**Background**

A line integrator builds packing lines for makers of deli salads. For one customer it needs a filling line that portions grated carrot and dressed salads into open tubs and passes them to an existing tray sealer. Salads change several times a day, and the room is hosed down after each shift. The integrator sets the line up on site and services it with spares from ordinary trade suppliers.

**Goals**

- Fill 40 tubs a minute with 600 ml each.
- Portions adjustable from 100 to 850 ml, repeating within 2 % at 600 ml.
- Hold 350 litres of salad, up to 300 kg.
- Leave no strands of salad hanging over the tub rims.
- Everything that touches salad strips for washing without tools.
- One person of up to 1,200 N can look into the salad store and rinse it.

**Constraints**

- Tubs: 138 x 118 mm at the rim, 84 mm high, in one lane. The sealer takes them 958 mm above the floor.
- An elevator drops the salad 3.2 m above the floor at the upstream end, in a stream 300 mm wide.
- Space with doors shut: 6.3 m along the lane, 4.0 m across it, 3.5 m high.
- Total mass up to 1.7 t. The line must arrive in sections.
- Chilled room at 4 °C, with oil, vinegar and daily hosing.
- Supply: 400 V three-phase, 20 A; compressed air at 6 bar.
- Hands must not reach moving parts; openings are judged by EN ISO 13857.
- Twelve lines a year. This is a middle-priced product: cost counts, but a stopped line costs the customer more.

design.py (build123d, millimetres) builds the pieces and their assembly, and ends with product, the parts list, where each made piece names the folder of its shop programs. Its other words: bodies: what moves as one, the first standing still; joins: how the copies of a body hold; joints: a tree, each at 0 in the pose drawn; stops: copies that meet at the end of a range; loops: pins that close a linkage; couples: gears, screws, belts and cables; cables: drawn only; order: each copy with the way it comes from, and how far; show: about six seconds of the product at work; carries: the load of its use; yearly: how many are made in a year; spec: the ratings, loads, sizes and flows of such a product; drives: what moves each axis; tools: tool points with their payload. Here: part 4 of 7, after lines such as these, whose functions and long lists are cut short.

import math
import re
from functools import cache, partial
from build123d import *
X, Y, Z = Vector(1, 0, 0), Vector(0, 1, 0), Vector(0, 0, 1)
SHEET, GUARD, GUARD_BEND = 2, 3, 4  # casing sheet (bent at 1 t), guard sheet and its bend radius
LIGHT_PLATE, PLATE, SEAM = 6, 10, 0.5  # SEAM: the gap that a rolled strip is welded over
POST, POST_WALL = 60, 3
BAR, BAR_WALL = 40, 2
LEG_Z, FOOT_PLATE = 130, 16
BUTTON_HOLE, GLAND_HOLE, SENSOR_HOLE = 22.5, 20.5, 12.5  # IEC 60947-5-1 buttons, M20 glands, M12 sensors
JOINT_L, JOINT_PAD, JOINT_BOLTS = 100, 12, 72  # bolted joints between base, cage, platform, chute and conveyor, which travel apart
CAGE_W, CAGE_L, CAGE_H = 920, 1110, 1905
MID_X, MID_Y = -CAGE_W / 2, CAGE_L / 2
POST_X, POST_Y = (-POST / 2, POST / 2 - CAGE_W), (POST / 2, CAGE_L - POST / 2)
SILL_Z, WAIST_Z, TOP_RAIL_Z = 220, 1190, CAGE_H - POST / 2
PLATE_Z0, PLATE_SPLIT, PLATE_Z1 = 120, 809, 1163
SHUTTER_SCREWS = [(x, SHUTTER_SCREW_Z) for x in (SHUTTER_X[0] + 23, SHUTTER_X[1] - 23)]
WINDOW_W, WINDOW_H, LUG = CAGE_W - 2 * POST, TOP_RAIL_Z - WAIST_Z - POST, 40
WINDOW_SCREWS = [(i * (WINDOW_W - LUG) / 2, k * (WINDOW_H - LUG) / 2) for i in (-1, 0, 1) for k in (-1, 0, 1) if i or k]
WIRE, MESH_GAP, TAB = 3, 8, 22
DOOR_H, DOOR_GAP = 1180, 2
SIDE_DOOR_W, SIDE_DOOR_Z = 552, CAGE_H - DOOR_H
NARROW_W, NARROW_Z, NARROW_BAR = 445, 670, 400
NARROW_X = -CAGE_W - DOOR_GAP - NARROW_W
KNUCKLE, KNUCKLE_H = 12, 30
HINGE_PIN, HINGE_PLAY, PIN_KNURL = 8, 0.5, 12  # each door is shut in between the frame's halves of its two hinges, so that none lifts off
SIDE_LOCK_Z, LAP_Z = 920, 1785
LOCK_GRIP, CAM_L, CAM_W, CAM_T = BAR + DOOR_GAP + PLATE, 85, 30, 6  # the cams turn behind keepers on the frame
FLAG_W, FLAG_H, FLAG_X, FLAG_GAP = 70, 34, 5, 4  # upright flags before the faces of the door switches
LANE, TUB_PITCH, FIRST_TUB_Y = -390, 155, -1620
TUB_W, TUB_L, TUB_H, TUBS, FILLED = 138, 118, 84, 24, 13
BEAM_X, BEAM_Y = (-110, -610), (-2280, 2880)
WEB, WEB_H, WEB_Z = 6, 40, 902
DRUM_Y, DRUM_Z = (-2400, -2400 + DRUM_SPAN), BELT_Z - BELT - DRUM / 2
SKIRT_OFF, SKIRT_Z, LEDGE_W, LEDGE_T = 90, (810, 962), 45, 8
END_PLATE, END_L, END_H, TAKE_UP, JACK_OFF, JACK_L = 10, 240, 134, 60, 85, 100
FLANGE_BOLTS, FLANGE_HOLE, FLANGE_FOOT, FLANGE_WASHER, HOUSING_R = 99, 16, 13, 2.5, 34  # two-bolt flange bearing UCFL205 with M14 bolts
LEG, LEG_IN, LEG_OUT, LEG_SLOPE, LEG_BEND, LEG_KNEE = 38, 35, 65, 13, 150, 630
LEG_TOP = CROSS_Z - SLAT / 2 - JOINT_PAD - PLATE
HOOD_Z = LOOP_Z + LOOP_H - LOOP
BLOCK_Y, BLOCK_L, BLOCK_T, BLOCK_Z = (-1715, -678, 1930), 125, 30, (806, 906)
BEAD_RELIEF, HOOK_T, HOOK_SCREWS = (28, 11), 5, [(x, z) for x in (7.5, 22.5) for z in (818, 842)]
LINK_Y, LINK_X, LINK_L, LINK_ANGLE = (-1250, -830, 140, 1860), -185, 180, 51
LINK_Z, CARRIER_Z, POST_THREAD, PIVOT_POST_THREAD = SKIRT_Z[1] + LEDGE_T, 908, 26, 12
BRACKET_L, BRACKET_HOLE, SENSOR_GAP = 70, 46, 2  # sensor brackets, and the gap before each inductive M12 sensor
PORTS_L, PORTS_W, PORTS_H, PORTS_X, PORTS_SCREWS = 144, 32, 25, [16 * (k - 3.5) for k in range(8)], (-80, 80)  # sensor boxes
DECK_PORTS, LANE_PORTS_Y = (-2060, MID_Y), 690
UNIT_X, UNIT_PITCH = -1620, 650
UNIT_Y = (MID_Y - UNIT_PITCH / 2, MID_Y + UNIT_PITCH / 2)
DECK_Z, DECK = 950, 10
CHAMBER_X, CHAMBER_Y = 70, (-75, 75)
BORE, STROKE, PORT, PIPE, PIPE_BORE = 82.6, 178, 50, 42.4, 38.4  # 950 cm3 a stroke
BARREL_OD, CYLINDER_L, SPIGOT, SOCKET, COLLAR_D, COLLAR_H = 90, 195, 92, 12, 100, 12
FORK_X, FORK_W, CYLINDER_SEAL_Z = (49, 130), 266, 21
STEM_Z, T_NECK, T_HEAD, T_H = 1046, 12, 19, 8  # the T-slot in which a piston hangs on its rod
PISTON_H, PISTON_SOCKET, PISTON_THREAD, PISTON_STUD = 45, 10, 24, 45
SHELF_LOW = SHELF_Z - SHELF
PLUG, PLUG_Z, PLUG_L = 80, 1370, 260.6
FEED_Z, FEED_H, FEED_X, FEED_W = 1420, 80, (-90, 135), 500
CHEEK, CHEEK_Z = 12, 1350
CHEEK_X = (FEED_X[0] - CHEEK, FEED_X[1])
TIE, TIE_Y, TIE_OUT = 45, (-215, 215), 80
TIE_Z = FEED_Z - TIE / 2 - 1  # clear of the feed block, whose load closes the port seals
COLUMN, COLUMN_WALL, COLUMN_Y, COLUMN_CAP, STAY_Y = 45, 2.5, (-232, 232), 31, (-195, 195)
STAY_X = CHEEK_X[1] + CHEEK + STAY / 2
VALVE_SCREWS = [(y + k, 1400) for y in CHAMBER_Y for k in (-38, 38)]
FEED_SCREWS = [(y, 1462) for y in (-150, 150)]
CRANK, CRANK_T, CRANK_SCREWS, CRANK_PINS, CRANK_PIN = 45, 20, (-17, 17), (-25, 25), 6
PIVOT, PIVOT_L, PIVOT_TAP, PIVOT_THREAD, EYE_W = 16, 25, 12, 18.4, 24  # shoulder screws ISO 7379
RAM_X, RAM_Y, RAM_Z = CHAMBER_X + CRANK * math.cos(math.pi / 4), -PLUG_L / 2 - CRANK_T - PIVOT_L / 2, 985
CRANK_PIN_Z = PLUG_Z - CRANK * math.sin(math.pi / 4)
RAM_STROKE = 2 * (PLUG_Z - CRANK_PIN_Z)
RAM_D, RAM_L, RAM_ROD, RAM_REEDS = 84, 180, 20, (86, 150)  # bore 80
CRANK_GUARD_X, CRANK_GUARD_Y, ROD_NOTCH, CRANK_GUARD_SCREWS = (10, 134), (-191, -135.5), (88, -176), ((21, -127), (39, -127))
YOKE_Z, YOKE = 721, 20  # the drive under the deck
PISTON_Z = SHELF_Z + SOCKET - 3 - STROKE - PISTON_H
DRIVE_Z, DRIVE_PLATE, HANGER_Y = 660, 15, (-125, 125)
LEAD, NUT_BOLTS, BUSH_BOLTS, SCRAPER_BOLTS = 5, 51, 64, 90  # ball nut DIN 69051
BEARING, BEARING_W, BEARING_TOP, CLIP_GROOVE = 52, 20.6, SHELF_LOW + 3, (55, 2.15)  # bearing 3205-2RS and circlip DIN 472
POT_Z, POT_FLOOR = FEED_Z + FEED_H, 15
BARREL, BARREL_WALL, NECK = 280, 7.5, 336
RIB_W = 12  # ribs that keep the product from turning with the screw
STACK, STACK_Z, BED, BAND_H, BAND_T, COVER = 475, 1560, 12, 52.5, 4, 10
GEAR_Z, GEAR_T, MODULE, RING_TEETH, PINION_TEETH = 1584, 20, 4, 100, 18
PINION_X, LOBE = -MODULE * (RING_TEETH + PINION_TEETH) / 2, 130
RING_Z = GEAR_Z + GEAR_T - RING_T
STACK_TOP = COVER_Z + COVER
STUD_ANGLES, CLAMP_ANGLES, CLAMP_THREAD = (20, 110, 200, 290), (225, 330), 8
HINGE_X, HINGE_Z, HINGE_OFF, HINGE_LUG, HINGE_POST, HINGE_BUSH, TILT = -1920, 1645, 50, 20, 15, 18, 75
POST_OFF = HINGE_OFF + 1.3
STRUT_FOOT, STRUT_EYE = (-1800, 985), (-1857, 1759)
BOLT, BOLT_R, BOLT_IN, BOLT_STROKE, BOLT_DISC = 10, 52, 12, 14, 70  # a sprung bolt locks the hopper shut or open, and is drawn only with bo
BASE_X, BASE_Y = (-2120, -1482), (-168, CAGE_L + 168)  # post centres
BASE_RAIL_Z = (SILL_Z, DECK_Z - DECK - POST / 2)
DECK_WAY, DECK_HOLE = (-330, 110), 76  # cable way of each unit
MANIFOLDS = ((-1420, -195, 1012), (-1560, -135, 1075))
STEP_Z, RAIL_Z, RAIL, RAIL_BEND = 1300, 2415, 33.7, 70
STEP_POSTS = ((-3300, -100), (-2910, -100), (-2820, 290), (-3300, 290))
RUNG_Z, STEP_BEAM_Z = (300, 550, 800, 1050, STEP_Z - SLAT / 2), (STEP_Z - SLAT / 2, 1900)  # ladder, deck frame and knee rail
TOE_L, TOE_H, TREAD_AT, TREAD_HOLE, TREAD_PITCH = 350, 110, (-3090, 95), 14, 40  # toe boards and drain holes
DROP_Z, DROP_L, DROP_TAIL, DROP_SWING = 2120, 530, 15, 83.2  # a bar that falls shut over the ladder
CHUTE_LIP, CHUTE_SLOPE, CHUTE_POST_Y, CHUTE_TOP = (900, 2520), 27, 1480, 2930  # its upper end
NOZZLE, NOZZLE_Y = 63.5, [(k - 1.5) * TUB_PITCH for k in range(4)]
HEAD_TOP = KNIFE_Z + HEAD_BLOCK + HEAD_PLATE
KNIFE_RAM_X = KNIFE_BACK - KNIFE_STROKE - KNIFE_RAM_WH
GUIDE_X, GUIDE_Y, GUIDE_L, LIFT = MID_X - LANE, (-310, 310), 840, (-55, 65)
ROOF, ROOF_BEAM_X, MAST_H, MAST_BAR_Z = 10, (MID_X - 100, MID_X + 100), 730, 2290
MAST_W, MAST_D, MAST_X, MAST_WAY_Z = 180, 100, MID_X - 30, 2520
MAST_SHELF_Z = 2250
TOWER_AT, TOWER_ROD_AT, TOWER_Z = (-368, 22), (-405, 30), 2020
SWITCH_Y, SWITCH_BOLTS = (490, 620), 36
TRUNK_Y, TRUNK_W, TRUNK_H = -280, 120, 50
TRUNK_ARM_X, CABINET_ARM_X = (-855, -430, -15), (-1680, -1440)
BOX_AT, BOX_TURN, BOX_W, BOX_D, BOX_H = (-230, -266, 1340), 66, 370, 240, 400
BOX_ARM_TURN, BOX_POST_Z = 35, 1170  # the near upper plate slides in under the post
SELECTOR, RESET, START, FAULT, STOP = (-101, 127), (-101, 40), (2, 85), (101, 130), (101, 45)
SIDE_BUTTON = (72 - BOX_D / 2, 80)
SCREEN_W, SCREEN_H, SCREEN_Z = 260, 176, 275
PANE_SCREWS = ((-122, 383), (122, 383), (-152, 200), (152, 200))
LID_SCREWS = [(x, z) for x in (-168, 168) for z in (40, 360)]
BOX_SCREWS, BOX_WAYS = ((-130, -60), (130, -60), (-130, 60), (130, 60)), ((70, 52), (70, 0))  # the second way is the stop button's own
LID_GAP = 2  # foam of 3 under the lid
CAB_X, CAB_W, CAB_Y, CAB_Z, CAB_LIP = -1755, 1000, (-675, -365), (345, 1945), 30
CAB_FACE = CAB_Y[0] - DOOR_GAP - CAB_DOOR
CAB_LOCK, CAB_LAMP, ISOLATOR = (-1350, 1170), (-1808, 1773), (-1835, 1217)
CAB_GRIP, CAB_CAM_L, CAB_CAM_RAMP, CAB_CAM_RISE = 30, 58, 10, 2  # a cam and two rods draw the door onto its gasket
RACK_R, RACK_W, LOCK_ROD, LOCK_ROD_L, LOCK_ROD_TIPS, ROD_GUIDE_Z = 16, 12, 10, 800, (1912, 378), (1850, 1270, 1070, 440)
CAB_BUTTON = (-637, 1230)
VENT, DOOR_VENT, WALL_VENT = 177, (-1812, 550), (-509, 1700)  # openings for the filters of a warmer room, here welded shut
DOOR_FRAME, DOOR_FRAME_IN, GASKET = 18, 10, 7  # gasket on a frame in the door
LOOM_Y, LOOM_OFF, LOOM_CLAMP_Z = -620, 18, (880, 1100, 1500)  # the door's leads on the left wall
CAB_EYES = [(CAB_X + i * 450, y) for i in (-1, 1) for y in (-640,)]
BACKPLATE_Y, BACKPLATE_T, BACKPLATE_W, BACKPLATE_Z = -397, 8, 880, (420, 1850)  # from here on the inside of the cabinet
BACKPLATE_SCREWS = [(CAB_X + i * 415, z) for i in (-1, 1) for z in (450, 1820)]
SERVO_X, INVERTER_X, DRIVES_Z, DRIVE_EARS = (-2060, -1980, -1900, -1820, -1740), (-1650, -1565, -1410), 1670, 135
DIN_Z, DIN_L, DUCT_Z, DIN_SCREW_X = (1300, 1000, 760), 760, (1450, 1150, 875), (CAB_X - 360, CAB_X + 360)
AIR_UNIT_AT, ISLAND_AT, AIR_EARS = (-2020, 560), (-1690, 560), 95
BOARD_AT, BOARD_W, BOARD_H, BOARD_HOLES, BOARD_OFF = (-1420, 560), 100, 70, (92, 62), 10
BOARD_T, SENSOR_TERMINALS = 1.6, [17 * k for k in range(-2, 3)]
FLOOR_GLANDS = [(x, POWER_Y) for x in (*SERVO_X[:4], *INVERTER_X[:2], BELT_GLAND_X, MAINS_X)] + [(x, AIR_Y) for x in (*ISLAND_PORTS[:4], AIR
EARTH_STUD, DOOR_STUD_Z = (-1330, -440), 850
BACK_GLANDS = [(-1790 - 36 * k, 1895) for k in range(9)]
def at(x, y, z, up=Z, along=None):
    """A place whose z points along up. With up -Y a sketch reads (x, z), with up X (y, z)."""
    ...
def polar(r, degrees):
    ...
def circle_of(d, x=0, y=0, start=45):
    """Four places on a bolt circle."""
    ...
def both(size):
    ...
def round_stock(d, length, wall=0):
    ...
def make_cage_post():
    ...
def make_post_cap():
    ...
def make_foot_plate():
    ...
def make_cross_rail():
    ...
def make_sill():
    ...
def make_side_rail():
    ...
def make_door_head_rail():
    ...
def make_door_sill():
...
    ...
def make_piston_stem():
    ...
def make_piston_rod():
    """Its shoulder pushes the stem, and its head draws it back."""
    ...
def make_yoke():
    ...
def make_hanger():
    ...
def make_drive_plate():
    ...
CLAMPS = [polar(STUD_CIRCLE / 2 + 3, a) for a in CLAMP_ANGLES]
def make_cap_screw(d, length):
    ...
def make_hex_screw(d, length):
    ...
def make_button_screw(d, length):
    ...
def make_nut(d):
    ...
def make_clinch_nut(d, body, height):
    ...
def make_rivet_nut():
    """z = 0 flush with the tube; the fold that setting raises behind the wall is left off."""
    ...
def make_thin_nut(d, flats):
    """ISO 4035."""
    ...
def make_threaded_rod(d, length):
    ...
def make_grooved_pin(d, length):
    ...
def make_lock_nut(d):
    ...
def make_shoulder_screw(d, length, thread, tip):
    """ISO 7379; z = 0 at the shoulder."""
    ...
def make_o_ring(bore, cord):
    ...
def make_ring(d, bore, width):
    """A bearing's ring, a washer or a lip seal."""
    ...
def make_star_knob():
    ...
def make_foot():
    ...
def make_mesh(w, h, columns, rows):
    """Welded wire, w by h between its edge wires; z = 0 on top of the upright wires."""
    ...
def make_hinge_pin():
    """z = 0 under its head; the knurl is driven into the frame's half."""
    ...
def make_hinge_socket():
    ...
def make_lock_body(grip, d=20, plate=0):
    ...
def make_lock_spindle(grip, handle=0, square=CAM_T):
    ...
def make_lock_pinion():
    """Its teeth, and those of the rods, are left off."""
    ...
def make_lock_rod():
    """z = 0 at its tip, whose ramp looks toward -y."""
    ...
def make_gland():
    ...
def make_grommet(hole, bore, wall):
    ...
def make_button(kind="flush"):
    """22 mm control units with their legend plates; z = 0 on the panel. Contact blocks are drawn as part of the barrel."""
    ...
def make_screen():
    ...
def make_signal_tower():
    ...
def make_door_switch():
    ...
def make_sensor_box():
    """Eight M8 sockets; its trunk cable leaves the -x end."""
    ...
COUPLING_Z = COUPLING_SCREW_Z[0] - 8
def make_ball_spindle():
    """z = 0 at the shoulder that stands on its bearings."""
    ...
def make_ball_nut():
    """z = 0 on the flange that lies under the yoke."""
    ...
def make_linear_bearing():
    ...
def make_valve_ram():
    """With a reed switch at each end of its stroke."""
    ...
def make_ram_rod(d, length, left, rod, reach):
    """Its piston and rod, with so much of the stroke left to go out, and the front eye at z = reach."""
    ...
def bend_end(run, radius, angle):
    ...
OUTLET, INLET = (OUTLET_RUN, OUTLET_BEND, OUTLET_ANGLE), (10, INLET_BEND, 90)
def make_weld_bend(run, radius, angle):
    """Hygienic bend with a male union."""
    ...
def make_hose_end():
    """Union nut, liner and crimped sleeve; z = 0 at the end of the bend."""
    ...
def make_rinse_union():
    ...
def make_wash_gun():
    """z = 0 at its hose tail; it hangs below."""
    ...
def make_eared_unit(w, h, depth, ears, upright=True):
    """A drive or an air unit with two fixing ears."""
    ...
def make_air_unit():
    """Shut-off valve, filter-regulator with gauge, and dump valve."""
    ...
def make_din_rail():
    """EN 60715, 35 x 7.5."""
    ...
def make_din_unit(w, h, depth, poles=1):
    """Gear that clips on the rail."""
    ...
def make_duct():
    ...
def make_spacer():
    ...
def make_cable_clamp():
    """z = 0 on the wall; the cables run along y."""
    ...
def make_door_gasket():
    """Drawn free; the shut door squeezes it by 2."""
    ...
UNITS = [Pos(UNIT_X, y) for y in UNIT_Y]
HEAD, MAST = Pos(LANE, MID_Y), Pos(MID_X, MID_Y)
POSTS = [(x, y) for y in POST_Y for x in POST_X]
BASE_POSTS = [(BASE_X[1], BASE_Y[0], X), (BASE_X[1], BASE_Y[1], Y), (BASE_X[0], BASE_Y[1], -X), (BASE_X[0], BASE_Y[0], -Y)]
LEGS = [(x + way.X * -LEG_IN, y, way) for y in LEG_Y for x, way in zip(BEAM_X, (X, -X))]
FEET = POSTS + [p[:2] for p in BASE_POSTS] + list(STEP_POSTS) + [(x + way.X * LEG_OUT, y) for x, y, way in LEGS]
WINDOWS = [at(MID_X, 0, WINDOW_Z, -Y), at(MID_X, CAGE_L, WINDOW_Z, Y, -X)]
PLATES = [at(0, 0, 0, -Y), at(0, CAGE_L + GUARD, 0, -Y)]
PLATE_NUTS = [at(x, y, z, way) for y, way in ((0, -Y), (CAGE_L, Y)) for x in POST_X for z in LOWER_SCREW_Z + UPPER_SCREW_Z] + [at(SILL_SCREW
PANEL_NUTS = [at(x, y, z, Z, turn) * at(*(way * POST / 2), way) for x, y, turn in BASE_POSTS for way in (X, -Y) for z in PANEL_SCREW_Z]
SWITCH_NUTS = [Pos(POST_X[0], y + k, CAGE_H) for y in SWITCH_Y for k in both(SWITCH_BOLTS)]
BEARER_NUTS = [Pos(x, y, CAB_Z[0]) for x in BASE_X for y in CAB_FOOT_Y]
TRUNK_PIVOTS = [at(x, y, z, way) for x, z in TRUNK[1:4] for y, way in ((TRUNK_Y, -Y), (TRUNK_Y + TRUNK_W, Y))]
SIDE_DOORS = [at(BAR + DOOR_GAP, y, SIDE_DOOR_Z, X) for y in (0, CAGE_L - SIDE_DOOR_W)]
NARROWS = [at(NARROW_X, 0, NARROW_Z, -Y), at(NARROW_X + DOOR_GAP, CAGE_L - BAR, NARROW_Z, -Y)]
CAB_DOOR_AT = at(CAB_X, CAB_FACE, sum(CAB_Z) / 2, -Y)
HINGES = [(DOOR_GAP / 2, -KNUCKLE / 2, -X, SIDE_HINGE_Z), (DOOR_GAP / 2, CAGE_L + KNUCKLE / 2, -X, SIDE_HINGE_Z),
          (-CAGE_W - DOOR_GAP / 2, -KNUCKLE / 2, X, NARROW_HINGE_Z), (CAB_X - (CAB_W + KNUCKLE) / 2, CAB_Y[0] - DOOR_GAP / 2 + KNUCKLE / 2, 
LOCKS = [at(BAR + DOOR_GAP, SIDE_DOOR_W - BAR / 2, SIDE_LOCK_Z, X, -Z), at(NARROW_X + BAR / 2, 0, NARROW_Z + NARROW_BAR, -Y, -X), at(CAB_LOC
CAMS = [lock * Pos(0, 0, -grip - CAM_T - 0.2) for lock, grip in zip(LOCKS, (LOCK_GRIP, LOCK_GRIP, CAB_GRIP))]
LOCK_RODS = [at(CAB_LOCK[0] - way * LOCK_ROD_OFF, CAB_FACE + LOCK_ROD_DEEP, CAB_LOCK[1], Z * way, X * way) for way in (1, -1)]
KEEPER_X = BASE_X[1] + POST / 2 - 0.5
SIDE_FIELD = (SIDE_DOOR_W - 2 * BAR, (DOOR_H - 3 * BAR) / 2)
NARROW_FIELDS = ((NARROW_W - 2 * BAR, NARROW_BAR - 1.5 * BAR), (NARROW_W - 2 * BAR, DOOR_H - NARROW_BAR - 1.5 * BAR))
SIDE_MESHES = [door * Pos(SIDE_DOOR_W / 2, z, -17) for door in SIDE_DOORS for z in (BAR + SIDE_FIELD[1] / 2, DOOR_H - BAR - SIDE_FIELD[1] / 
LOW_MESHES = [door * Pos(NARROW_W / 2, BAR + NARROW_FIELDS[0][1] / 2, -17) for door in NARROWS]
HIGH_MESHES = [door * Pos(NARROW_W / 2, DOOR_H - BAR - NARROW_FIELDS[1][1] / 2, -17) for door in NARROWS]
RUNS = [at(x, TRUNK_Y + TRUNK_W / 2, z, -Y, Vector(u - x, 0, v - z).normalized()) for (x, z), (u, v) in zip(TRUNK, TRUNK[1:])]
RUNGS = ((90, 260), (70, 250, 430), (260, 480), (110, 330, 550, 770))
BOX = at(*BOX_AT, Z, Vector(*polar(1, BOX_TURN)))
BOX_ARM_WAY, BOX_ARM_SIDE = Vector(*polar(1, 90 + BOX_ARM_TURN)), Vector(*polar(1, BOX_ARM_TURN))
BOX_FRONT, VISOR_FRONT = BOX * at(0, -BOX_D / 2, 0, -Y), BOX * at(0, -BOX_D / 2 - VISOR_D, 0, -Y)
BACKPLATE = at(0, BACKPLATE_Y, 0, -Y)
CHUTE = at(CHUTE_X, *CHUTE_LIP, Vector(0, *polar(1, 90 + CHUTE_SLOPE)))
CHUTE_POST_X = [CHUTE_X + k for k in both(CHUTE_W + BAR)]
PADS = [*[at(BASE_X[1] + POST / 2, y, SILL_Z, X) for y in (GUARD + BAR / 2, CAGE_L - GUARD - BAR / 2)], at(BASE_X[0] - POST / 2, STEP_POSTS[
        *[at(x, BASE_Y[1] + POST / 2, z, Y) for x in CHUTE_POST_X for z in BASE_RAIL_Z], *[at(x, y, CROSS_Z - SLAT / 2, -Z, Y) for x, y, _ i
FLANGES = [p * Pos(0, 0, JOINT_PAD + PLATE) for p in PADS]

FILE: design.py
TOE_BOARDS = [at(*(Vector(*STEP_POSTS[a], STEP_Z + LIGHT_PLATE + TOE_H / 2) + (Vector(STEP_POSTS[b]) - Vector(STEP_POSTS[a])) / 2), way.cross(Z), way)
              for a, b, way in ((0, 1, X), (0, 3, Y), (1, 2, STEP_SKEW.normalized()))]
DROP_PIVOT = at(STEP_POSTS[3][0], STEP_POSTS[3][1] - BAR / 2, DROP_Z, -Y)
CRANK_WAY = Vector(1, 0, -1).normalized()
PLUG_ENDS = [at(CHAMBER_X, way * PLUG_L / 2, PLUG_Z, Y * way, CRANK_WAY) for way in (-1, 1)]
KNOB_SEATS = [*[PLUG_ENDS[1] * Pos(0, k, PLATE) for k in CRANK_SCREWS], *[at(CHEEK_X[0], y, TIE_Z, -X) for y in TIE_Y], at(CHAMBER_X, 0, SHELF_LOW - COLLAR_H - PLATE, -Z)]
RAM_REACH = CRANK_PIN_Z - RAM_Z
OUTLETS = [u * at(FEED_X[1] + CHEEK, y, PLUG_Z, X, -Z) for u in UNITS for y in CHAMBER_Y]
INLETS = [HEAD * at(0, y, HEAD_TOP, Z, -X) for y in NOZZLE_Y]
HOSE_ENDS = [p * bend_end(*OUTLET) for p in OUTLETS] + [p * bend_end(*INLET) for p in INLETS]
LANTERN_Z = DRIVE_Z - DRIVE_PLATE
SET_COLLAR = at(0, 0, BEARING_TOP, Z, Y)
COUPLING = Pos(CHAMBER_X, 0, LANTERN_Z + COUPLING_Z)
RIB_R = math.sqrt((BARREL / 2 - BARREL_WALL) ** 2 - (RIB_W / 2) ** 2)
PORT_SEALS = [*[p for y in CHAMBER_Y for p in (Pos(CHAMBER_X, y, FEED_Z - 0.9), at(FEED_X[1] - 0.9, y, PLUG_Z, X), Pos(CHAMBER_X, y, POT_Z - 0.9))], Pos(0, 0, POT_Z - 0.9)]
LIMIT_FACE, TOP_LIMIT_FACE, PARK_FACE = YOKE_Z - YOKE - SENSOR_GAP, YOKE_Z + STROKE + SENSOR_GAP, RING_Z - 6 - SENSOR_GAP
# Brackets of the safety sensors under the hopper's flange and under the narrow door
BRACKETS = [at(UNIT_X, UNIT_Y[1] - STACK / 2, STACK_TOP - 28 - SENSOR_GAP, Z, -X), at(NARROW_X + BAR, GUARD + BRACKET_L, NARROW_Z - 28 - SENSOR_GAP, Z, -X),
            *[at(LANE - SKIRT_OFF - 2, MID_Y + y, LINK_Z, -X, -Y) for y in NOZZLE_Y]]
SENSOR_BOXES = [at(*DECK_PORTS, DECK_Z, Z, Y), at(BEAM_X[1] + WEB / 2, LANE_PORTS_Y, WEB_Z, X)]
HOPPER_BOLT = at(HINGE_X, MID_Y + POST_OFF + HINGE_POST, HINGE_Z - BOLT_R, Y)
SENSOR_SEATS = [p * Pos(0, BRACKET_HOLE) for p in BRACKETS]
PINION = Pos(PINION_X, 0) * Rot(0, 0, 180 / PINION_TEETH)
CLAMP_PLACES = [u * at(x, y, STACK_TOP, Z, Vector(*polar(1, a))) for u in UNITS for (x, y), a in zip(CLAMPS, CLAMP_ANGLES)]
STRUT_Y = MID_Y - HINGE_OFF + HINGE_LUG + PIVOT_L / 2
STRUT_L = math.dist(STRUT_FOOT, STRUT_EYE)
STRUT = at(STRUT_FOOT[0], STRUT_Y, STRUT_FOOT[1], Vector(STRUT_EYE[0] - STRUT_FOOT[0], 0, STRUT_EYE[1] - STRUT_FOOT[1]).normalized(),
           Vector(STRUT_EYE[1] - STRUT_FOOT[1], 0, STRUT_FOOT[0] - STRUT_EYE[0]).normalized())
STRUT_TRAVEL = math.dist(STRUT_FOOT, (HINGE_X, HINGE_Z)) + math.dist(STRUT_EYE, (HINGE_X, HINGE_Z)) - STRUT_L
DRUMS = [at(LANE, y, DRUM_Z, X) for y in DRUM_Y]
HOUSINGS = [at(x + way.X * END_PLATE / 2, y, DRUM_Z, way, along) for y, along in zip(DRUM_Y, (Y, Z)) for x, way in zip(BEAM_X, (-X, X))]
BEARING_BOLTS = [h * Pos(x, 0) for h in HOUSINGS for x in both(FLANGE_BOLTS)]
JACKS = [at(x + way.X * (END_PLATE / 2 + 10), DRUM_Y[1] - JACK_OFF, DRUM_Z, -Y) for x, way in zip(BEAM_X, (-X, X))]
LEG_BRACKETS = [at(x + way.X * LEG / 2, y, LEG_TOP, way, Y * way.X) for x, y, way in LEGS]
LEVER_Y, PIVOT_Y = LINK_Y[::3], LINK_Y[1:3]
INSERTS = [at(*p.position, way, -Z) for p, way in zip(HOUSINGS, (-X, X, -X, X))]
BELT_GEARBOX = at(BEAM_X[1] - END_PLATE / 2, DRUM_Y[0], DRUM_Z, -X)
WEB_FACE = BEAM_X[0] + WEB / 2
HOOK_FACES = [(y + way.Y * (BLOCK_L / 2 + HOOK_T), way) for y in BLOCK_Y for way in (-Y, Y)]
TUB_Y = [FIRST_TUB_Y + TUB_PITCH * k for k in range(TUBS)]
HOOD_TOP = HOOD_Z + 10 + SHEET / 2
TOP_WAYS = [(-140, 95), (-660, 180), (-790, 85), (-815, 101), *[(LANE + KNIFE_RAM_X - k, 260) for k in (18, 168)]]  # cables through the cage's top
GLANDS = [at(x, y, CAB_Z[0], -Z) for x, y in FLOOR_GLANDS] + [at(x, CAB_Y[1], z, Y) for x, z in BACK_GLANDS] + [BOX * at(*way, 0, -Z) for way in BOX_WAYS]
BUTTONS = {"Selector": BOX_FRONT * Pos(*SELECTOR), "Reset button": BOX_FRONT * Pos(*RESET), "Start button": BOX_FRONT * Pos(*START),
           "Fault button": BOX_FRONT * Pos(*FAULT), "Stop button": BOX_FRONT * Pos(*STOP), "Side button": BOX * at(-BOX_W / 2, *SIDE_BUTTON, -X, -Y),
           "Power lamp": at(CAB_LAMP[0], CAB_FACE, CAB_LAMP[1], -Y), "Isolator": at(ISOLATOR[0], CAB_FACE, ISOLATOR[1], -Y),
           "Cabinet button": at(CAB_X + CAB_W / 2, *CAB_BUTTON, X)}
# Gear on the rails: x, rail, and width, height, depth and poles
DIN_GEAR = {"Power supply": (-2050, 0, (80, 125, 125, 1)), "PLC": (-1830, 0, (260, 100, 75, 6)), "Safety relay": (-1650, 0, (45, 100, 115, 2)),
            "Breakers": (-1980, 1, (216, 90, 75, 12)), "Terminals": (-1850, 2, (420, 60, 48, 28)), "Heater": (-1480, 2, (70, 100, 60, 7))}
CONTACTOR, CONTACTOR_X = (55, 90, 95, 3), (-1810, -1735)
GUN = at(-3073, -145, 2350, Vector(0.26, 0, 0.97).normalized(), Vector(0.97, 0, -0.26).normalized())
DOOR_INSIDE = CAB_DOOR_AT * Pos(0, 0, -SHEET - DOOR_FRAME / 2)
FRAME_W, FRAME_H = CAB_W - 2 * DOOR_FRAME_IN, CAB_H - 2 * DOOR_FRAME_IN
EARTHS = [Pos(*EARTH_STUD, CAB_Z[0] + SHEET), at(CAB_X + DOOR_FRAME - FRAME_W / 2, CAB_FACE + SHEET + DOOR_FRAME / 2, DOOR_STUD_Z, X)]
LID_SEATS = [BOX * at(x, BOX_D / 2, z, Y) for x, z in LID_SCREWS]

def on_rail(name):
    x, row, _ = DIN_GEAR[name]
    return BACKPLATE * Pos(x, DIN_Z[row])


def stile(door, width, right):
    return door * at(width - BAR / 2 if right else BAR / 2, 0, -BAR / 2, Y, -X if right else X)


def rails(door):
    return [door * at(0, BAR / 2, -BAR / 2, X, Y), door * at(0, DOOR_H - BAR / 2, -BAR / 2, X, -Y)]


def mesh_for(size, columns, rows):
    return make_mesh(size[0] - 2 * MESH_GAP, size[1] - 2 * MESH_GAP, columns, rows)


def tabs(places, size):
    w, h = (size[0] - TAB) / 2, (size[1] - TAB) / 2
    return [p * Pos(x, y) for p in places for x, y in ((0, h), (0, -h), (-w, 0), (w, 0))]


def sides(run, inner):
    inset = GUARD * inner
    return [RUNS[run] * Pos(0, 0, z) for z in (TRUNK_W / 2 - GUARD - inset, inset - TRUNK_W / 2)]


def rungs(*runs):
    return [RUNS[k] * at(s, -TRUNK_H / 2, 0, Y) for k in runs for s in RUNGS[k]]


def lay(piece, *places):
    return [place * piece for place in places]


def twin(piece, *places):
    """The same copies on both dosing units."""
    return [unit * place * piece for unit in UNITS for place in places]


if __name__ == "__main__":
    guard_screw, small_screw, pivot_screw = make_hex_screw(6, 12), make_cap_screw(5, 10), make_shoulder_screw(PIVOT, PIVOT_L, PIVOT_TAP, PIVOT_THREAD)
    assembly = Compound(children=[
        *lay(make_cage_post(), *[at(x, y, LEG_Z, Z, X if y < MID_Y else -X) for x, y in POSTS]),  # Cage post
        *lay(make_post_cap(), *[Pos(x, y, CAGE_H - GUARD) for x, y in POSTS], *[at(x, BASE_Y[0] - POST / 2 - BEARER_L, CAB_Z[0] - POST / 2, -Y) for x in BASE_X]),  # Post cap
        *lay(make_foot_plate(), *[Pos(x, y, LEG_Z - FOOT_PLATE) for x, y in FEET[:8]]),  # Foot plate
        *lay(make_foot(), *[Pos(x, y) for x, y in FEET]),  # Foot
        *lay(make_thin_nut(16, 24), *[at(x, y, LEG_Z - FOOT_PLATE, -Z) for x, y in FEET]),  # Foot nut
        *lay(make_cross_rail(), *[at(POST - CAGE_W, y, z, X) for y in POST_Y for z in (WAIST_Z, TOP_RAIL_Z)]),  # Cross rail
        at(POST - CAGE_W, POST_Y[0], SILL_Z, X) * make_sill(),  # Sill-1
        *lay(make_side_rail(), at(POST_X[1], POST, SILL_Z, Y), *[at(x, POST, TOP_RAIL_Z, Y) for x in (POST_X[1], *ROOF_BEAM_X)]),  # Side rail
        at(POST_X[0], POST, TOP_RAIL_Z, Y) * make_door_head_rail(),  # Door head rail-1
        at(-BAR / 2, POST, SIDE_DOOR_Z + BAR / 2, Y) * make_door_sill(),  # Door sill-1
        at(-BAR / 2, MID_Y, (PLATE_Z0 + SIDE_DOOR_Z) / 2, X) * make_sill_plate(),  # Sill plate-1
        at(-PLATE, SIDE_DOOR_W - BAR / 2, SIDE_DOOR_Z + BAR + KEEPER_H / 2, X) * make_sill_keeper(),  # Sill keeper-1
        *lay(make_rivet_nut(), *PLATE_NUTS, *PANEL_NUTS, *SWITCH_NUTS, *BEARER_NUTS),  # Rivet nut
        *lay(make_window_lug(), *[w * Pos(x, z, -6) for w in WINDOWS for x, z in WINDOW_SCREWS]),  # Window lug
        *lay(make_window_frame(), *WINDOWS),  # Window frame
        *lay(make_mesh(WINDOW_W - 2 * LUG - 16, WINDOW_H - 2 * LUG - 16, 18, 13), *WINDOWS),  # Window mesh
        *lay(guard_screw, *[w * Pos(x, z, GUARD) for w in WINDOWS for x, z in WINDOW_SCREWS]),  # Window screw
        *lay(make_lower_plate(), *PLATES),  # Lower plate
        *lay(make_upper_plate(), *PLATES),  # Upper plate
        *lay(make_hex_screw(6, 20), *[p * Pos(0, 0, GUARD) for p in PLATE_NUTS]),  # Plate screw
        at(0, -GUARD, 0, -Y) * make_shutter(),  # Shutter-1
        *lay(guard_screw, *[at(x, -2 * GUARD, z, -Y) for x, z in SHUTTER_SCREWS]),  # Shutter screw
        *lay(make_clinch_nut(6, 11, 4), *[at(x, 0, z, Y) for x, z in SHUTTER_SCREWS]),  # Shutter nut
        *lay(make_kick_plate(), *[at(-CAGE_W - NARROW_W / 2, y, (PLATE_Z0 + NARROW_Z - 5) / 2, -Y) for y in (GUARD, CAGE_L)]),  # Kick plate

        *lay(make_door_stile(), stile(SIDE_DOORS[0], SIDE_DOOR_W, False), *[stile(SIDE_DOORS[1], SIDE_DOOR_W, k) for k in (False, True)]),  # Door stile
        *lay(make_door_stile(), stile(NARROWS[0], NARROW_W, True), *[stile(NARROWS[1], NARROW_W, k) for k in (False, True)]),  # Door stile
        stile(SIDE_DOORS[0], SIDE_DOOR_W, True) * make_side_lock_stile(),  # Side lock stile-1
        stile(NARROWS[0], NARROW_W, False) * make_narrow_lock_stile(),  # Narrow lock stile-1
        *lay(make_side_door_rail(), *[p for door in SIDE_DOORS for p in rails(door)]),  # Side door rail
        *lay(make_side_door_bar(), *[door * at(BAR, DOOR_H / 2, -BAR / 2, X) for door in SIDE_DOORS]),  # Side door bar
        *lay(make_narrow_door_rail(), *[p for door in NARROWS for p in rails(door)]),  # Narrow door rail
        *lay(make_narrow_door_bar(), *[door * at(BAR, NARROW_BAR, -BAR / 2, X) for door in NARROWS]),  # Narrow door bar
        *lay(mesh_for(SIDE_FIELD, 12, 13), *SIDE_MESHES),  # Side mesh
        *lay(mesh_for(NARROW_FIELDS[0], 10, 8), *LOW_MESHES),  # Low mesh
        *lay(mesh_for(NARROW_FIELDS[1], 10, 18), *HIGH_MESHES),  # High mesh
        *lay(make_mesh_tab(), *tabs(SIDE_MESHES, SIDE_FIELD), *tabs(LOW_MESHES, NARROW_FIELDS[0]), *tabs(HIGH_MESHES, NARROW_FIELDS[1])),  # Mesh tab
        *lay(make_door_lap(), SIDE_DOORS[0] * Pos(SIDE_DOOR_W + 3, LAP_Z - SIDE_DOOR_Z), NARROWS[0] * Pos(80, 0)),  # Door lap
        *lay(make_door_flag(), *[at(FLAG_X, y, CAGE_H, X) for y in SWITCH_Y]),  # Door flag
        *lay(make_hinge_pin(), *[p for x, y, _, (low, top) in HINGES for p in (at(x, y, low - KNUCKLE_H, -Z), Pos(x, y, top + KNUCKLE_H + HINGE_PLAY))]),  # Hinge pin
        *lay(make_hinge_socket(), *[at(x, y, z, Z, -way) for x, y, way, (low, top) in HINGES for z in (low, top - KNUCKLE_H)]),  # Hinge socket
        *lay(make_hinge_socket(), *[at(x, y, z, Z, way) for x, y, way, (low, top) in HINGES for z in (low - KNUCKLE_H, top + HINGE_PLAY)]),  # Hinge socket
        *lay(make_lock_body(LOCK_GRIP), *LOCKS[:2]),  # Door lock
        *lay(make_lock_spindle(LOCK_GRIP), *LOCKS[:2]),  # Door lock spindle
        LOCKS[2] * make_lock_body(CAB_GRIP, 22, 140),  # Cabinet lock-1
        LOCKS[2] * make_lock_spindle(CAB_GRIP, 110, CAM_T + RACK_W),  # Cabinet lock handle-1
        *lay(make_lock_cam(), *CAMS[:2]),  # Lock cam
        CAMS[2] * make_cabinet_cam(),  # Cabinet cam-1
        CAMS[2] * Pos(0, 0, -RACK_W) * make_lock_pinion(),  # Lock pinion-1
        *lay(make_lock_rod(), *[rod * Pos(0, 0, abs(z - CAB_LOCK[1])) for rod, z in zip(LOCK_RODS, LOCK_ROD_TIPS)]),  # Lock rod
        *lay(make_rod_guide(), *[LOCK_RODS[z < CAB_LOCK[1]] * Pos(0, 0, abs(z - CAB_LOCK[1])) for z in ROD_GUIDE_Z]),  # Rod guide
        *lay(make_rod_keeper(), *[at(rod.position.X, CAB_Y[0] + SHEET, z, Y) for rod, z in zip(LOCK_RODS, LOCK_ROD_TIPS)]),  # Rod keeper
        at(CAB_X + CAB_W / 2 - 38, CAB_Y[0] + SHEET, CAB_LOCK[1], Y, Z) * make_door_lap(),  # Door lap-3
        *lay(make_button_screw(6, 12), *[cam * at(0, 0, -z, -Z) for cam, z in zip(CAMS, (0, 0, RACK_W))]),  # Cam screw
        Pos(KEEPER_X, 0, DECK_Z) * make_door_keeper(),  # Door keeper-1
        Pos(KEEPER_X + 42, LOCK_GRIP + TAB / 2, NARROW_Z + NARROW_BAR - CAM_W / 2 - GUARD) * make_mesh_tab(),  # Mesh tab-33
        *lay(make_door_switch(), *[Pos(POST_X[0], y, CAGE_H) for y in SWITCH_Y]),  # Door switch
        *lay(make_cap_screw(6, 40), *[p * Pos(0, 0, 26) for p in SWITCH_NUTS]),  # Switch screw
        Pos(POST_X[0], 110, CAGE_H) * make_cable_rail(),  # Cable rail-1

        MAST * Pos(0, 0, CAGE_H) * make_roof_plate(),  # Roof plate-1
        Pos(0, 0, CAGE_H) * make_top_sheet(),  # Top sheet-1
        *lay(make_mast_post(), *[MAST * Pos(0, y, CAGE_H + ROOF) for y in GUIDE_Y]),  # Mast post
        Pos(MAST_X, MID_Y, CAGE_H + ROOF) * make_mast_column(),  # Mast column-1
        at(MID_X, MID_Y - MAST_D / 2, MAST_WAY_Z, -Y) * make_grommet(20, 12.4, POST_WALL),  # Grommet-1
        *lay(make_grommet(20, 12.4, POST_WALL), *[Pos(x, y, CAGE_H + GUARD) for x, y in TOP_WAYS]),  # Grommet
        *lay(make_mast_bar(), *[MAST * at(0, way.Y * MAST_D / 2, MAST_BAR_Z, way) for way in (-Y, Y)]),  # Mast bar
        MAST * Pos(0, 0, CAGE_H + ROOF + MAST_H) * make_mast_cap(),  # Mast cap-1
        Pos(MAST_X, MID_Y - MAST_D / 2, MAST_SHELF_Z) * make_mast_shelf(),  # Mast shelf-1
        Pos(MAST_X - 10, MID_Y - MAST_D, CAGE_H + ROOF) * make_mast_stay(),  # Mast stay-1
        Pos(*TOWER_ROD_AT, CAGE_H) * make_tower_rod(),  # Tower rod-1
        Pos(*TOWER_AT, TOWER_Z - GUARD) * make_tower_shelf(),  # Tower shelf-1
        Pos(*TOWER_AT, TOWER_Z) * make_signal_tower(),  # Signal tower-1

        *lay(make_cabinet_run(), *sides(0, True)),  # Cabinet run
        *lay(make_cabinet_riser(), *sides(1, False)),  # Cabinet riser
        *lay(make_cage_riser(), *sides(2, True)),  # Cage riser
        *lay(make_cage_run(), *sides(3, False)),  # Cage run
        *lay(make_narrow_rung(), *rungs(0, 2)),  # Narrow rung
        *lay(make_wide_rung(), *rungs(1, 3)),  # Wide rung
        *lay(guard_screw, *TRUNK_PIVOTS),  # Trunk screw
        *lay(make_nut(6), *[p * at(0, 0, -2 * GUARD, -Z) for p in TRUNK_PIVOTS]),  # Trunk nut
        *lay(make_trunk_arm(), *[at(x - 3, 0, TOP_RAIL_Z, X) for x in TRUNK_ARM_X]),  # Trunk arm
        *lay(make_cabinet_arm(), *[at(x, 0, CAB_Z[1], X) for x in CABINET_ARM_X]),  # Cabinet arm

        at(*(Vector(*BOX_AT[:2], WAIST_Z) + BOX_ARM_WAY * (BAR / 2)), BOX_ARM_WAY, BOX_ARM_SIDE) * make_box_arm(),  # Box arm-1
        at(*BOX_AT[:2], BOX_POST_Z, Z, BOX_ARM_SIDE) * make_box_post(),  # Box post-1
        at(*BOX_AT[:2], BOX_POST_Z - GUARD, Z, BOX_ARM_SIDE) * make_bar_cap(),  # Bar cap-1
        BOX * Pos(0, 0, -GUARD - LIGHT_PLATE) * make_box_plate(),  # Box plate-1
        BOX * make_box_tray(),  # Box tray-1
        BOX * make_box_floor(),  # Box floor-1
        BOX * make_box_shell(),  # Box shell-1
        BOX * Pos(0, 0, BOX_H - SHEET) * make_box_roof(),  # Box roof-1
        *lay(make_box_lip(), *[BOX * at(0, BOX_D / 2, z, -Y) for z in ((CAB_LIP + SHEET) / 2, BOX_H - (CAB_LIP + SHEET) / 2)]),  # Box lip
        BOX * at(0, BOX_D / 2 + LID_GAP, 0, -Y) * make_lid_gasket(),  # Lid gasket-1
        *lay(make_ring(15, 5.3, LID_GAP), *LID_SEATS),  # Lid washer
        BOX * at(0, BOX_D / 2 + LID_GAP + GUARD, 0, -Y) * make_box_lid(),  # Box lid-1
        BOX * make_visor(),  # Visor-1
        VISOR_FRONT * Pos(0, 0, -SHEET - 4) * make_pane(),  # Pane-1
        *lay(make_button_screw(5, 12), *[VISOR_FRONT * Pos(x, z) for x, z in PANE_SCREWS]),  # Pane screw
        *lay(make_nut(5), *[VISOR_FRONT * at(x, z, -SHEET - 4, -Z) for x, z in PANE_SCREWS]),  # Pane nut
        *lay(small_screw, *[p * Pos(0, 0, LID_GAP + GUARD) for p in LID_SEATS], *[BOX * at(x, y, -GUARD, -Z) for x, y in BOX_SCREWS]),  # Box screw
        *lay(make_clinch_nut(5, 8.7, 2), *[BOX * at(x, BOX_D / 2 - SHEET, z, -Y) for x, z in LID_SCREWS], *[BOX * Pos(x, y, SHEET) for x, y in BOX_SCREWS]),  # Box nut
        BOX_FRONT * Pos(0, SCREEN_Z) * make_screen(),  # Screen-1
        BUTTONS["Selector"] * make_button("selector"),  # Selector-1
        BUTTONS["Reset button"] * make_button(),  # Reset button-1
        BUTTONS["Start button"] * make_button("double"),  # Start button-1
        BUTTONS["Fault button"] * make_button(),  # Fault button-1
        BUTTONS["Stop button"] * make_ring(60, BUTTON_HOLE, 1),  # Stop ring-1
        BUTTONS["Stop button"] * Pos(0, 0, 1) * make_button("stop"),  # Stop button-1
        BUTTONS["Side button"] * make_button(),  # Side button-1
        BUTTONS["Power lamp"] * make_button(),  # Power lamp-1
        BUTTONS["Isolator"] * make_button("isolator"),  # Isolator-1
        BUTTONS["Cabinet button"] * make_button(),  # Cabinet button-1
        *lay(make_lock_nut(22), *[p * at(0, 0, -SHEET, -Z) for p in (*BUTTONS.values(), LOCKS[2])], at(*TOWER_AT, TOWER_Z - GUARD, -Z)),  # Button nut

        *lay(make_base_post(), *[at(x, y, LEG_Z, Z, way) for x, y, way in BASE_POSTS]),  # Base post
        *lay(make_base_long_rail(), *[at(x, BASE_Y[0] + POST / 2, z, Y) for z in BASE_RAIL_Z for x in BASE_X]),  # Base long rail
        *lay(make_base_end_rail(), *[at(BASE_X[0] + POST / 2, y, z, X) for z in BASE_RAIL_Z for y in BASE_Y]),  # Base end rail
        *lay(make_joint_pad(), *PADS),  # Joint pad
        *lay(make_joint_flange(), *[p * Pos(0, 0, JOINT_PAD) for p in PADS]),  # Joint flange
        *lay(make_hex_screw(8, 20), *[p * Pos(x, 0) for p in FLANGES for x in both(JOINT_BOLTS)]),  # Joint screw
        *lay(make_base_tie(), *FLANGES[:2]),  # Base tie
        *lay(make_cabinet_bearer(), *[at(x, BASE_Y[0] - POST / 2, CAB_Z[0] - POST / 2, -Y) for x in BASE_X]),  # Cabinet bearer
        Pos(0, 0, DECK_Z - DECK) * make_deck(),  # Deck-1
        *twin(make_grommet(DECK_HOLE, 68, DECK), Pos(*DECK_WAY, DECK_Z)),  # Deck grommet
        *lay(make_sensor_box(), *SENSOR_BOXES),  # Sensor box
        *lay(make_base_side_panel(), at(BASE_X[1] + POST / 2, MID_Y, 0, X), at(BASE_X[0] - POST / 2, MID_Y, 0, -X, -Y)),  # Base side panel
        *lay(make_base_end_panel(), at(sum(BASE_X) / 2, BASE_Y[0] - POST / 2, 0, -Y), at(sum(BASE_X) / 2, BASE_Y[1] + POST / 2, 0, Y, -X)),  # Base end panel
        *lay(make_hex_screw(6, 20), *[p * Pos(0, 0, SHEET) for p in PANEL_NUTS + BEARER_NUTS]),  # Panel screw
        at(UNIT_X, 0, 0, X) * make_rinse_bracket(),  # Rinse bracket-1
        *lay(make_rinse_pipe(), *[at(*p, -X) for p in MANIFOLDS]),  # Rinse pipe
        *lay(make_rinse_union(), *[at(*p, X) for p in MANIFOLDS]),  # Rinse union

        *lay(make_step_post(), *[Pos(x, y, LEG_Z) for x, y in STEP_POSTS]),  # Step post
        *lay(make_bar_cap(), *[Pos(x, y, RAIL_Z - RAIL / 2 - GUARD) for x, y in STEP_POSTS], *[Pos(x, CHUTE_POST_Y, z) for z in (CHUTE_TOP, SILL_Z - BAR - GUARD) for x in CHUTE_POST_X]),  # Bar cap
        *lay(make_step_foot_plate(), *[Pos(x, y, LEG_Z - FOOT_PLATE) for x, y in STEP_POSTS]),  # Step foot plate
        Pos(0, 0, STEP_Z) * make_step_deck(),  # Step deck-1
        *lay(make_step_rung(), *[at(STEP_POSTS[3][0] + BAR / 2, STEP_POSTS[3][1], z, X) for z in RUNG_Z]),  # Step rung
        *lay(make_step_beam(), *[at(*STEP_POSTS[0], z, way) * Pos(0, 0, BAR / 2) for way in (X, Y) for z in STEP_BEAM_Z]),  # Step beam
        *lay(make_step_skew_beam(), *[at(STEP_POSTS[1][0], STEP_POSTS[1][1] + BAR / 2, z, STEP_SKEW.normalized(), STEP_SKEW.normalized().cross(Z)) for z in STEP_BEAM_Z]),  # Step skew beam
        at(STEP_POSTS[0][0], STEP_POSTS[0][1] + BAR / 2, RAIL_Z - 50, Y) * make_step_side_rail(),  # Step side rail-1
        FLANGES[2] * make_step_tie(),  # Step tie-1
        *lay(make_toe_board(), *[p * Pos(0, 0, -GUARD / 2) for p in TOE_BOARDS]),  # Toe board
        Pos(0, 0, STEP_Z + LIGHT_PLATE) * make_safety_mat(),  # Safety mat-1
        DROP_PIVOT * at(-DROP_TAIL, 0, CRANK_T + PIVOT_L / 2, X) * make_drop_bar(),  # Drop bar-1
        at(STEP_POSTS[2][0] + PLATE / 2, STEP_POSTS[2][1] - BAR / 2, DROP_Z, -X, -Y) * make_bar_catch(),  # Bar catch-1
        Pos(0, 0, RAIL_Z) * make_handrail(),  # Handrail-1
        *lay(make_handrail_cap(), at(*HANDRAIL[0], RAIL_Z, -X), at(*HANDRAIL[-1], RAIL_Z, Y)),  # Handrail cap
        GUN * make_wash_gun(),  # Wash gun-1
        CHUTE * make_chute(),  # Chute-1
        *lay(make_chute_rib(), *[CHUTE * at(0, s, 0, -Y) for s in (60, 420)]),  # Chute rib
        *lay(make_chute_post(), *[Pos(x, CHUTE_POST_Y, SILL_Z - BAR) for x in CHUTE_POST_X]),  # Chute post
        *lay(make_chute_bearer(), *FLANGES[3:7]),  # Chute bearer

        Pos(CAB_X, 0) * make_cabinet_shell(),  # Cabinet shell-1
        Pos(CAB_X, 0, CAB_Z[1]) * make_cabinet_roof(),  # Cabinet roof-1
        Pos(CAB_X, 0, CAB_Z[0]) * make_cabinet_floor(),  # Cabinet floor-1
        CAB_DOOR_AT * make_cabinet_door(),  # Cabinet door-1
        *lay(make_gasket_stile(), *[DOOR_INSIDE * at(x, -FRAME_H / 2, 0, Y) for x in both(FRAME_W - DOOR_FRAME)]),  # Gasket stile
        *lay(make_gasket_rail(), *[DOOR_INSIDE * at(DOOR_FRAME - FRAME_W / 2, y, 0, X) for y in both(FRAME_H - DOOR_FRAME)]),  # Gasket rail
        DOOR_INSIDE * at(0, 0, -DOOR_FRAME / 2, -Z) * make_door_gasket(),  # Door gasket-1
        *lay(make_vent_plate(), at(DOOR_VENT[0], CAB_FACE, DOOR_VENT[1], -Y), at(CAB_X - CAB_W / 2, *WALL_VENT, -X)),  # Vent plate
        *lay(make_cable_clamp(), *[at(CAB_X - CAB_W / 2 + SHEET, LOOM_Y, z, X) for z in LOOM_CLAMP_Z]),  # Cable clamp
        *lay(make_ring(18, 10.2, 1.5), *[Pos(x, y, CAB_Z[1]) for x, y in CAB_EYES]),  # Eye washer
        *lay(make_hex_screw(10, 16), *[Pos(x, y, CAB_Z[1] + 1.5) for x, y in CAB_EYES]),  # Eye plug
        *lay(make_nut(10), *[at(x, y, CAB_Z[1] - SHEET, -Z) for x, y in CAB_EYES]),  # Eye nut
        at(*EARTH_STUD, CAB_Z[0], -Z) * make_hex_screw(6, 20),  # Earth stud-1
        EARTHS[1] * round_stock(6, 16),  # Door earth stud-1
        *lay(make_ring(11, 6.4, 0.7), *EARTHS),  # Toothed washer
        *lay(make_nut(6), *[p * Pos(0, 0, 0.7) for p in EARTHS]),  # Earth nut
        *lay(make_backplate_stud(), *[at(x, BACKPLATE_Y + BACKPLATE_T, z, Y) for x, z in BACKPLATE_SCREWS]),  # Backplate stud
        BACKPLATE * Pos(0, 0, -BACKPLATE_T) * make_backplate(),  # Backplate-1
        *lay(make_cap_screw(8, 20), *[BACKPLATE * Pos(x, z) for x, z in BACKPLATE_SCREWS]),  # Backplate screw
        *lay(make_eared_unit(70, 240, 200, DRIVE_EARS), *[BACKPLATE * Pos(x, DRIVES_Z) for x in SERVO_X]),  # Servo drive
        *lay(make_eared_unit(75, 240, 190, DRIVE_EARS), *[BACKPLATE * Pos(x, DRIVES_Z) for x in INVERTER_X]),  # Inverter
        *lay(make_din_rail(), *[BACKPLATE * Pos(CAB_X, z) for z in DIN_Z]),  # DIN rail
        *lay(make_duct(), *[BACKPLATE * Pos(CAB_X, z) for z in DUCT_Z]),  # Duct
        on_rail("Power supply") * make_din_unit(*DIN_GEAR["Power supply"][2]),  # Power supply-1
        on_rail("PLC") * make_din_unit(*DIN_GEAR["PLC"][2]),  # PLC-1
        on_rail("Safety relay") * make_din_unit(*DIN_GEAR["Safety relay"][2]),  # Safety relay-1
        on_rail("Breakers") * make_din_unit(*DIN_GEAR["Breakers"][2]),  # Breakers-1
        on_rail("Terminals") * make_din_unit(*DIN_GEAR["Terminals"][2]),  # Terminals-1
        on_rail("Heater") * make_din_unit(*DIN_GEAR["Heater"][2]),  # Heater-1
        *lay(make_din_unit(*CONTACTOR), *[BACKPLATE * Pos(x, DIN_Z[1]) for x in CONTACTOR_X]),  # Contactor
        BACKPLATE * Pos(*AIR_UNIT_AT) * make_air_unit(),  # Air unit-1
        BACKPLATE * Pos(*ISLAND_AT) * make_eared_unit(220, 90, 70, AIR_EARS + 30, False),  # Valve island-1
        *lay(make_cap_screw(5, 12), *[BACKPLATE * Pos(x, z, 4) for x, z in DRIVE_SCREWS + AIR_SCREWS]),  # Gear screw
        *lay(make_cap_screw(5, 12), *[p * Pos(x, 0, 4) for p in SENSOR_BOXES for x in PORTS_SCREWS]),  # Gear screw
        *lay(small_screw, *[BACKPLATE * Pos(x, z, 1 if z in DIN_Z else 2) for x, z in DIN_SCREWS], BACKPLATE * Pos(*EARTH_AT, 0.6)),  # Rail screw
        BACKPLATE * Pos(*EARTH_AT) * make_ring(10, 5.3, 0.6),  # Small toothed washer-1
        *lay(make_spacer(), *[BACKPLATE * Pos(*BOARD_AT) * Pos(x, y) for x, y in BOARD_SCREWS]),  # Board spacer
        BACKPLATE * Pos(*BOARD_AT, BOARD_OFF) * make_sensor_board(),  # Sensor board-1
        *lay(make_cap_screw(3, 6), *[BACKPLATE * Pos(*BOARD_AT, BOARD_OFF + BOARD_T) * Pos(x, y) for x, y in BOARD_SCREWS]),  # Board screw

        *lay(make_gland(), *GLANDS),  # Gland
        *lay(make_lock_nut(20), *[p * at(0, 0, -SHEET, -Z) for p in GLANDS]),  # Gland nut

        *twin(make_stand_column(), *[Pos(x + CHEEK / 2, y, DECK_Z) for x in CHEEK_X for y in COLUMN_Y]),  # Stand column
        *twin(make_column_cap(), *[Pos(x + CHEEK / 2, y, CHEEK_Z - COLUMN_CAP) for x in CHEEK_X for y in COLUMN_Y]),  # Column cap
        *twin(make_stand_stay(), *[Pos(STAY_X, y, DECK_Z) for y in STAY_Y]),  # Stand stay
        *twin(make_back_cheek(), at(CHEEK_X[0], 0, 0, X)),  # Back cheek
        *twin(make_front_cheek(), at(CHEEK_X[1], 0, 0, X)),  # Front cheek
        *twin(make_shelf(), Pos(0, 0, SHELF_LOW)),  # Shelf
        *twin(make_crank_guard(), Pos(0, 0, SHELF_LOW)),  # Crank guard
        *twin(guard_screw, *[at(x, y, SHELF_LOW - SHEET, -Z) for x, y in CRANK_GUARD_SCREWS]),  # Shutter screw
        *twin(make_tie_bar(), *[at(FEED_X[0] + 0.5, y, TIE_Z, X) for y in TIE_Y]),  # Tie bar
        *twin(make_tie_cap(), *[at(CHEEK_X[1] + CHEEK + TIE_OUT, y, TIE_Z, X) for y in TIE_Y]),  # Tie cap
        *twin(make_cap_screw(6, 25), *[at(CHEEK_X[1] + CHEEK + TIE_OUT + 12, y + k, TIE_Z, X) for y in TIE_Y for k in both(26)]),  # Tie screw
        *twin(make_pivot_lug(), at(RAM_X, -PLUG_L / 2, RAM_Z, -Y)),  # Pivot lug
        *twin(make_valve_block(), *[Pos(CHAMBER_X, y, PLUG_Z) for y in CHAMBER_Y]),  # Valve block
        *twin(make_valve_plug(), at(CHAMBER_X, 0, PLUG_Z, Y)),  # Valve plug
        *twin(make_o_ring(79, 3.5), *[at(CHAMBER_X, y, PLUG_Z, Y) for y in PLUG_SEALS]),  # Plug seal
        *twin(make_plug_spacer(), at(CHAMBER_X, -SPACER_L / 2, PLUG_Z, Y)),  # Plug spacer
        *twin(make_valve_crank(), PLUG_ENDS[0]),  # Valve crank
        *twin(make_grooved_pin(CRANK_PIN, 24), *[PLUG_ENDS[0] * Pos(k, 0, -12) for k in CRANK_PINS]),  # Crank pin
        *twin(make_cap_screw(8, 35), *[PLUG_ENDS[0] * Pos(0, k, CRANK_T) for k in CRANK_SCREWS]),  # Crank screw
        *twin(make_plug_washer(), PLUG_ENDS[1]),  # Plug washer
        *twin(make_cap_screw(8, 30), *[at(FEED_X[1] + CHEEK, y, z, X) for y, z in VALVE_SCREWS + FEED_SCREWS], *[at(CHEEK_X[0], y, z, -X) for y, z in FEED_SCREWS]),  # Block screw
        *twin(make_o_ring(52, 3), *PORT_SEALS),  # Port seal
        *twin(make_valve_ram(), Pos(RAM_X, RAM_Y, RAM_Z)),  # Valve ram
        *twin(make_ram_rod(RAM_D, RAM_L, RAM_STROKE, RAM_ROD, RAM_REACH), Pos(RAM_X, RAM_Y, RAM_Z)),  # Valve ram rod
        *twin(pivot_screw, *[at(RAM_X, RAM_Y + PIVOT_L / 2, z, -Y) for z in (RAM_Z, CRANK_PIN_Z)]),  # Pivot screw
        *lay(make_weld_bend(*OUTLET), *OUTLETS),  # Outlet bend
        *lay(make_hose_end(), *HOSE_ENDS),  # Hose end
        *twin(make_dosing_cylinder(), *[Pos(CHAMBER_X, y, SHELF_LOW) for y in CHAMBER_Y]),  # Dosing cylinder
        *twin(make_o_ring(87, 3), *[Pos(CHAMBER_X, y, SHELF_LOW + CYLINDER_SEAL_Z) for y in CHAMBER_Y]),  # Cylinder seal
        *twin(make_cylinder_fork(), Pos(0, 0, SHELF_LOW - COLLAR_H - PLATE)),  # Cylinder fork
        *twin(make_star_knob(), *KNOB_SEATS),  # Star knob
        *twin(make_piston(), *[Pos(CHAMBER_X, y, PISTON_Z) for y in CHAMBER_Y]),  # Piston
        *twin(make_o_ring(76, 3.5), *[Pos(CHAMBER_X, y, PISTON_Z + z) for y in CHAMBER_Y for z in PISTON_SEALS]),  # Piston seal
        *twin(make_threaded_rod(10, PISTON_STUD), *[Pos(CHAMBER_X, y, PISTON_Z + PISTON_SOCKET + PISTON_THREAD - 1) for y in CHAMBER_Y]),  # Piston stud
        *twin(make_piston_stem(), *[Pos(CHAMBER_X, y, STEM_Z) for y in CHAMBER_Y]),  # Piston stem
        *twin(make_piston_rod(), *[Pos(CHAMBER_X, y, YOKE_Z) for y in CHAMBER_Y]),  # Piston rod
        *twin(make_linear_bearing(), *[Pos(CHAMBER_X, y, DECK_Z) for y in CHAMBER_Y]),  # Linear bearing
        *twin(make_cap_screw(6, 16), *[Pos(CHAMBER_X + x, y, DECK_Z + 8) for y in CHAMBER_Y for x in both(BUSH_BOLTS)]),  # Bush screw
        *twin(make_yoke(), Pos(CHAMBER_X, 0, YOKE_Z - YOKE)),  # Yoke
        *twin(make_cap_screw(10, 40), *[at(CHAMBER_X, y, YOKE_Z - YOKE, -Z) for y in CHAMBER_Y]),  # Yoke screw
        *twin(make_ball_nut(), Pos(CHAMBER_X, 0, YOKE_Z - YOKE)),  # Ball nut
        *twin(make_cap_screw(6, 25), *[at(x, y, YOKE_Z - YOKE - 10, -Z) for x, y in circle_of(NUT_BOLTS, CHAMBER_X)]),  # Ball nut screw
        *twin(make_ball_spindle(), Pos(CHAMBER_X, 0, LANTERN_Z)),  # Ball spindle
        *twin(make_hanger(), *[Pos(CHAMBER_X, y, DRIVE_Z) for y in HANGER_Y]),  # Hanger
        *twin(make_cap_screw(10, 30), *[at(CHAMBER_X, y, z, way) for z, way in ((DECK_Z, Z), (LANTERN_Z, -Z)) for y in HANGER_Y]),  # Hanger screw
        *twin(make_drive_plate(), Pos(CHAMBER_X, 0, LANTERN_Z)),  # Drive plate
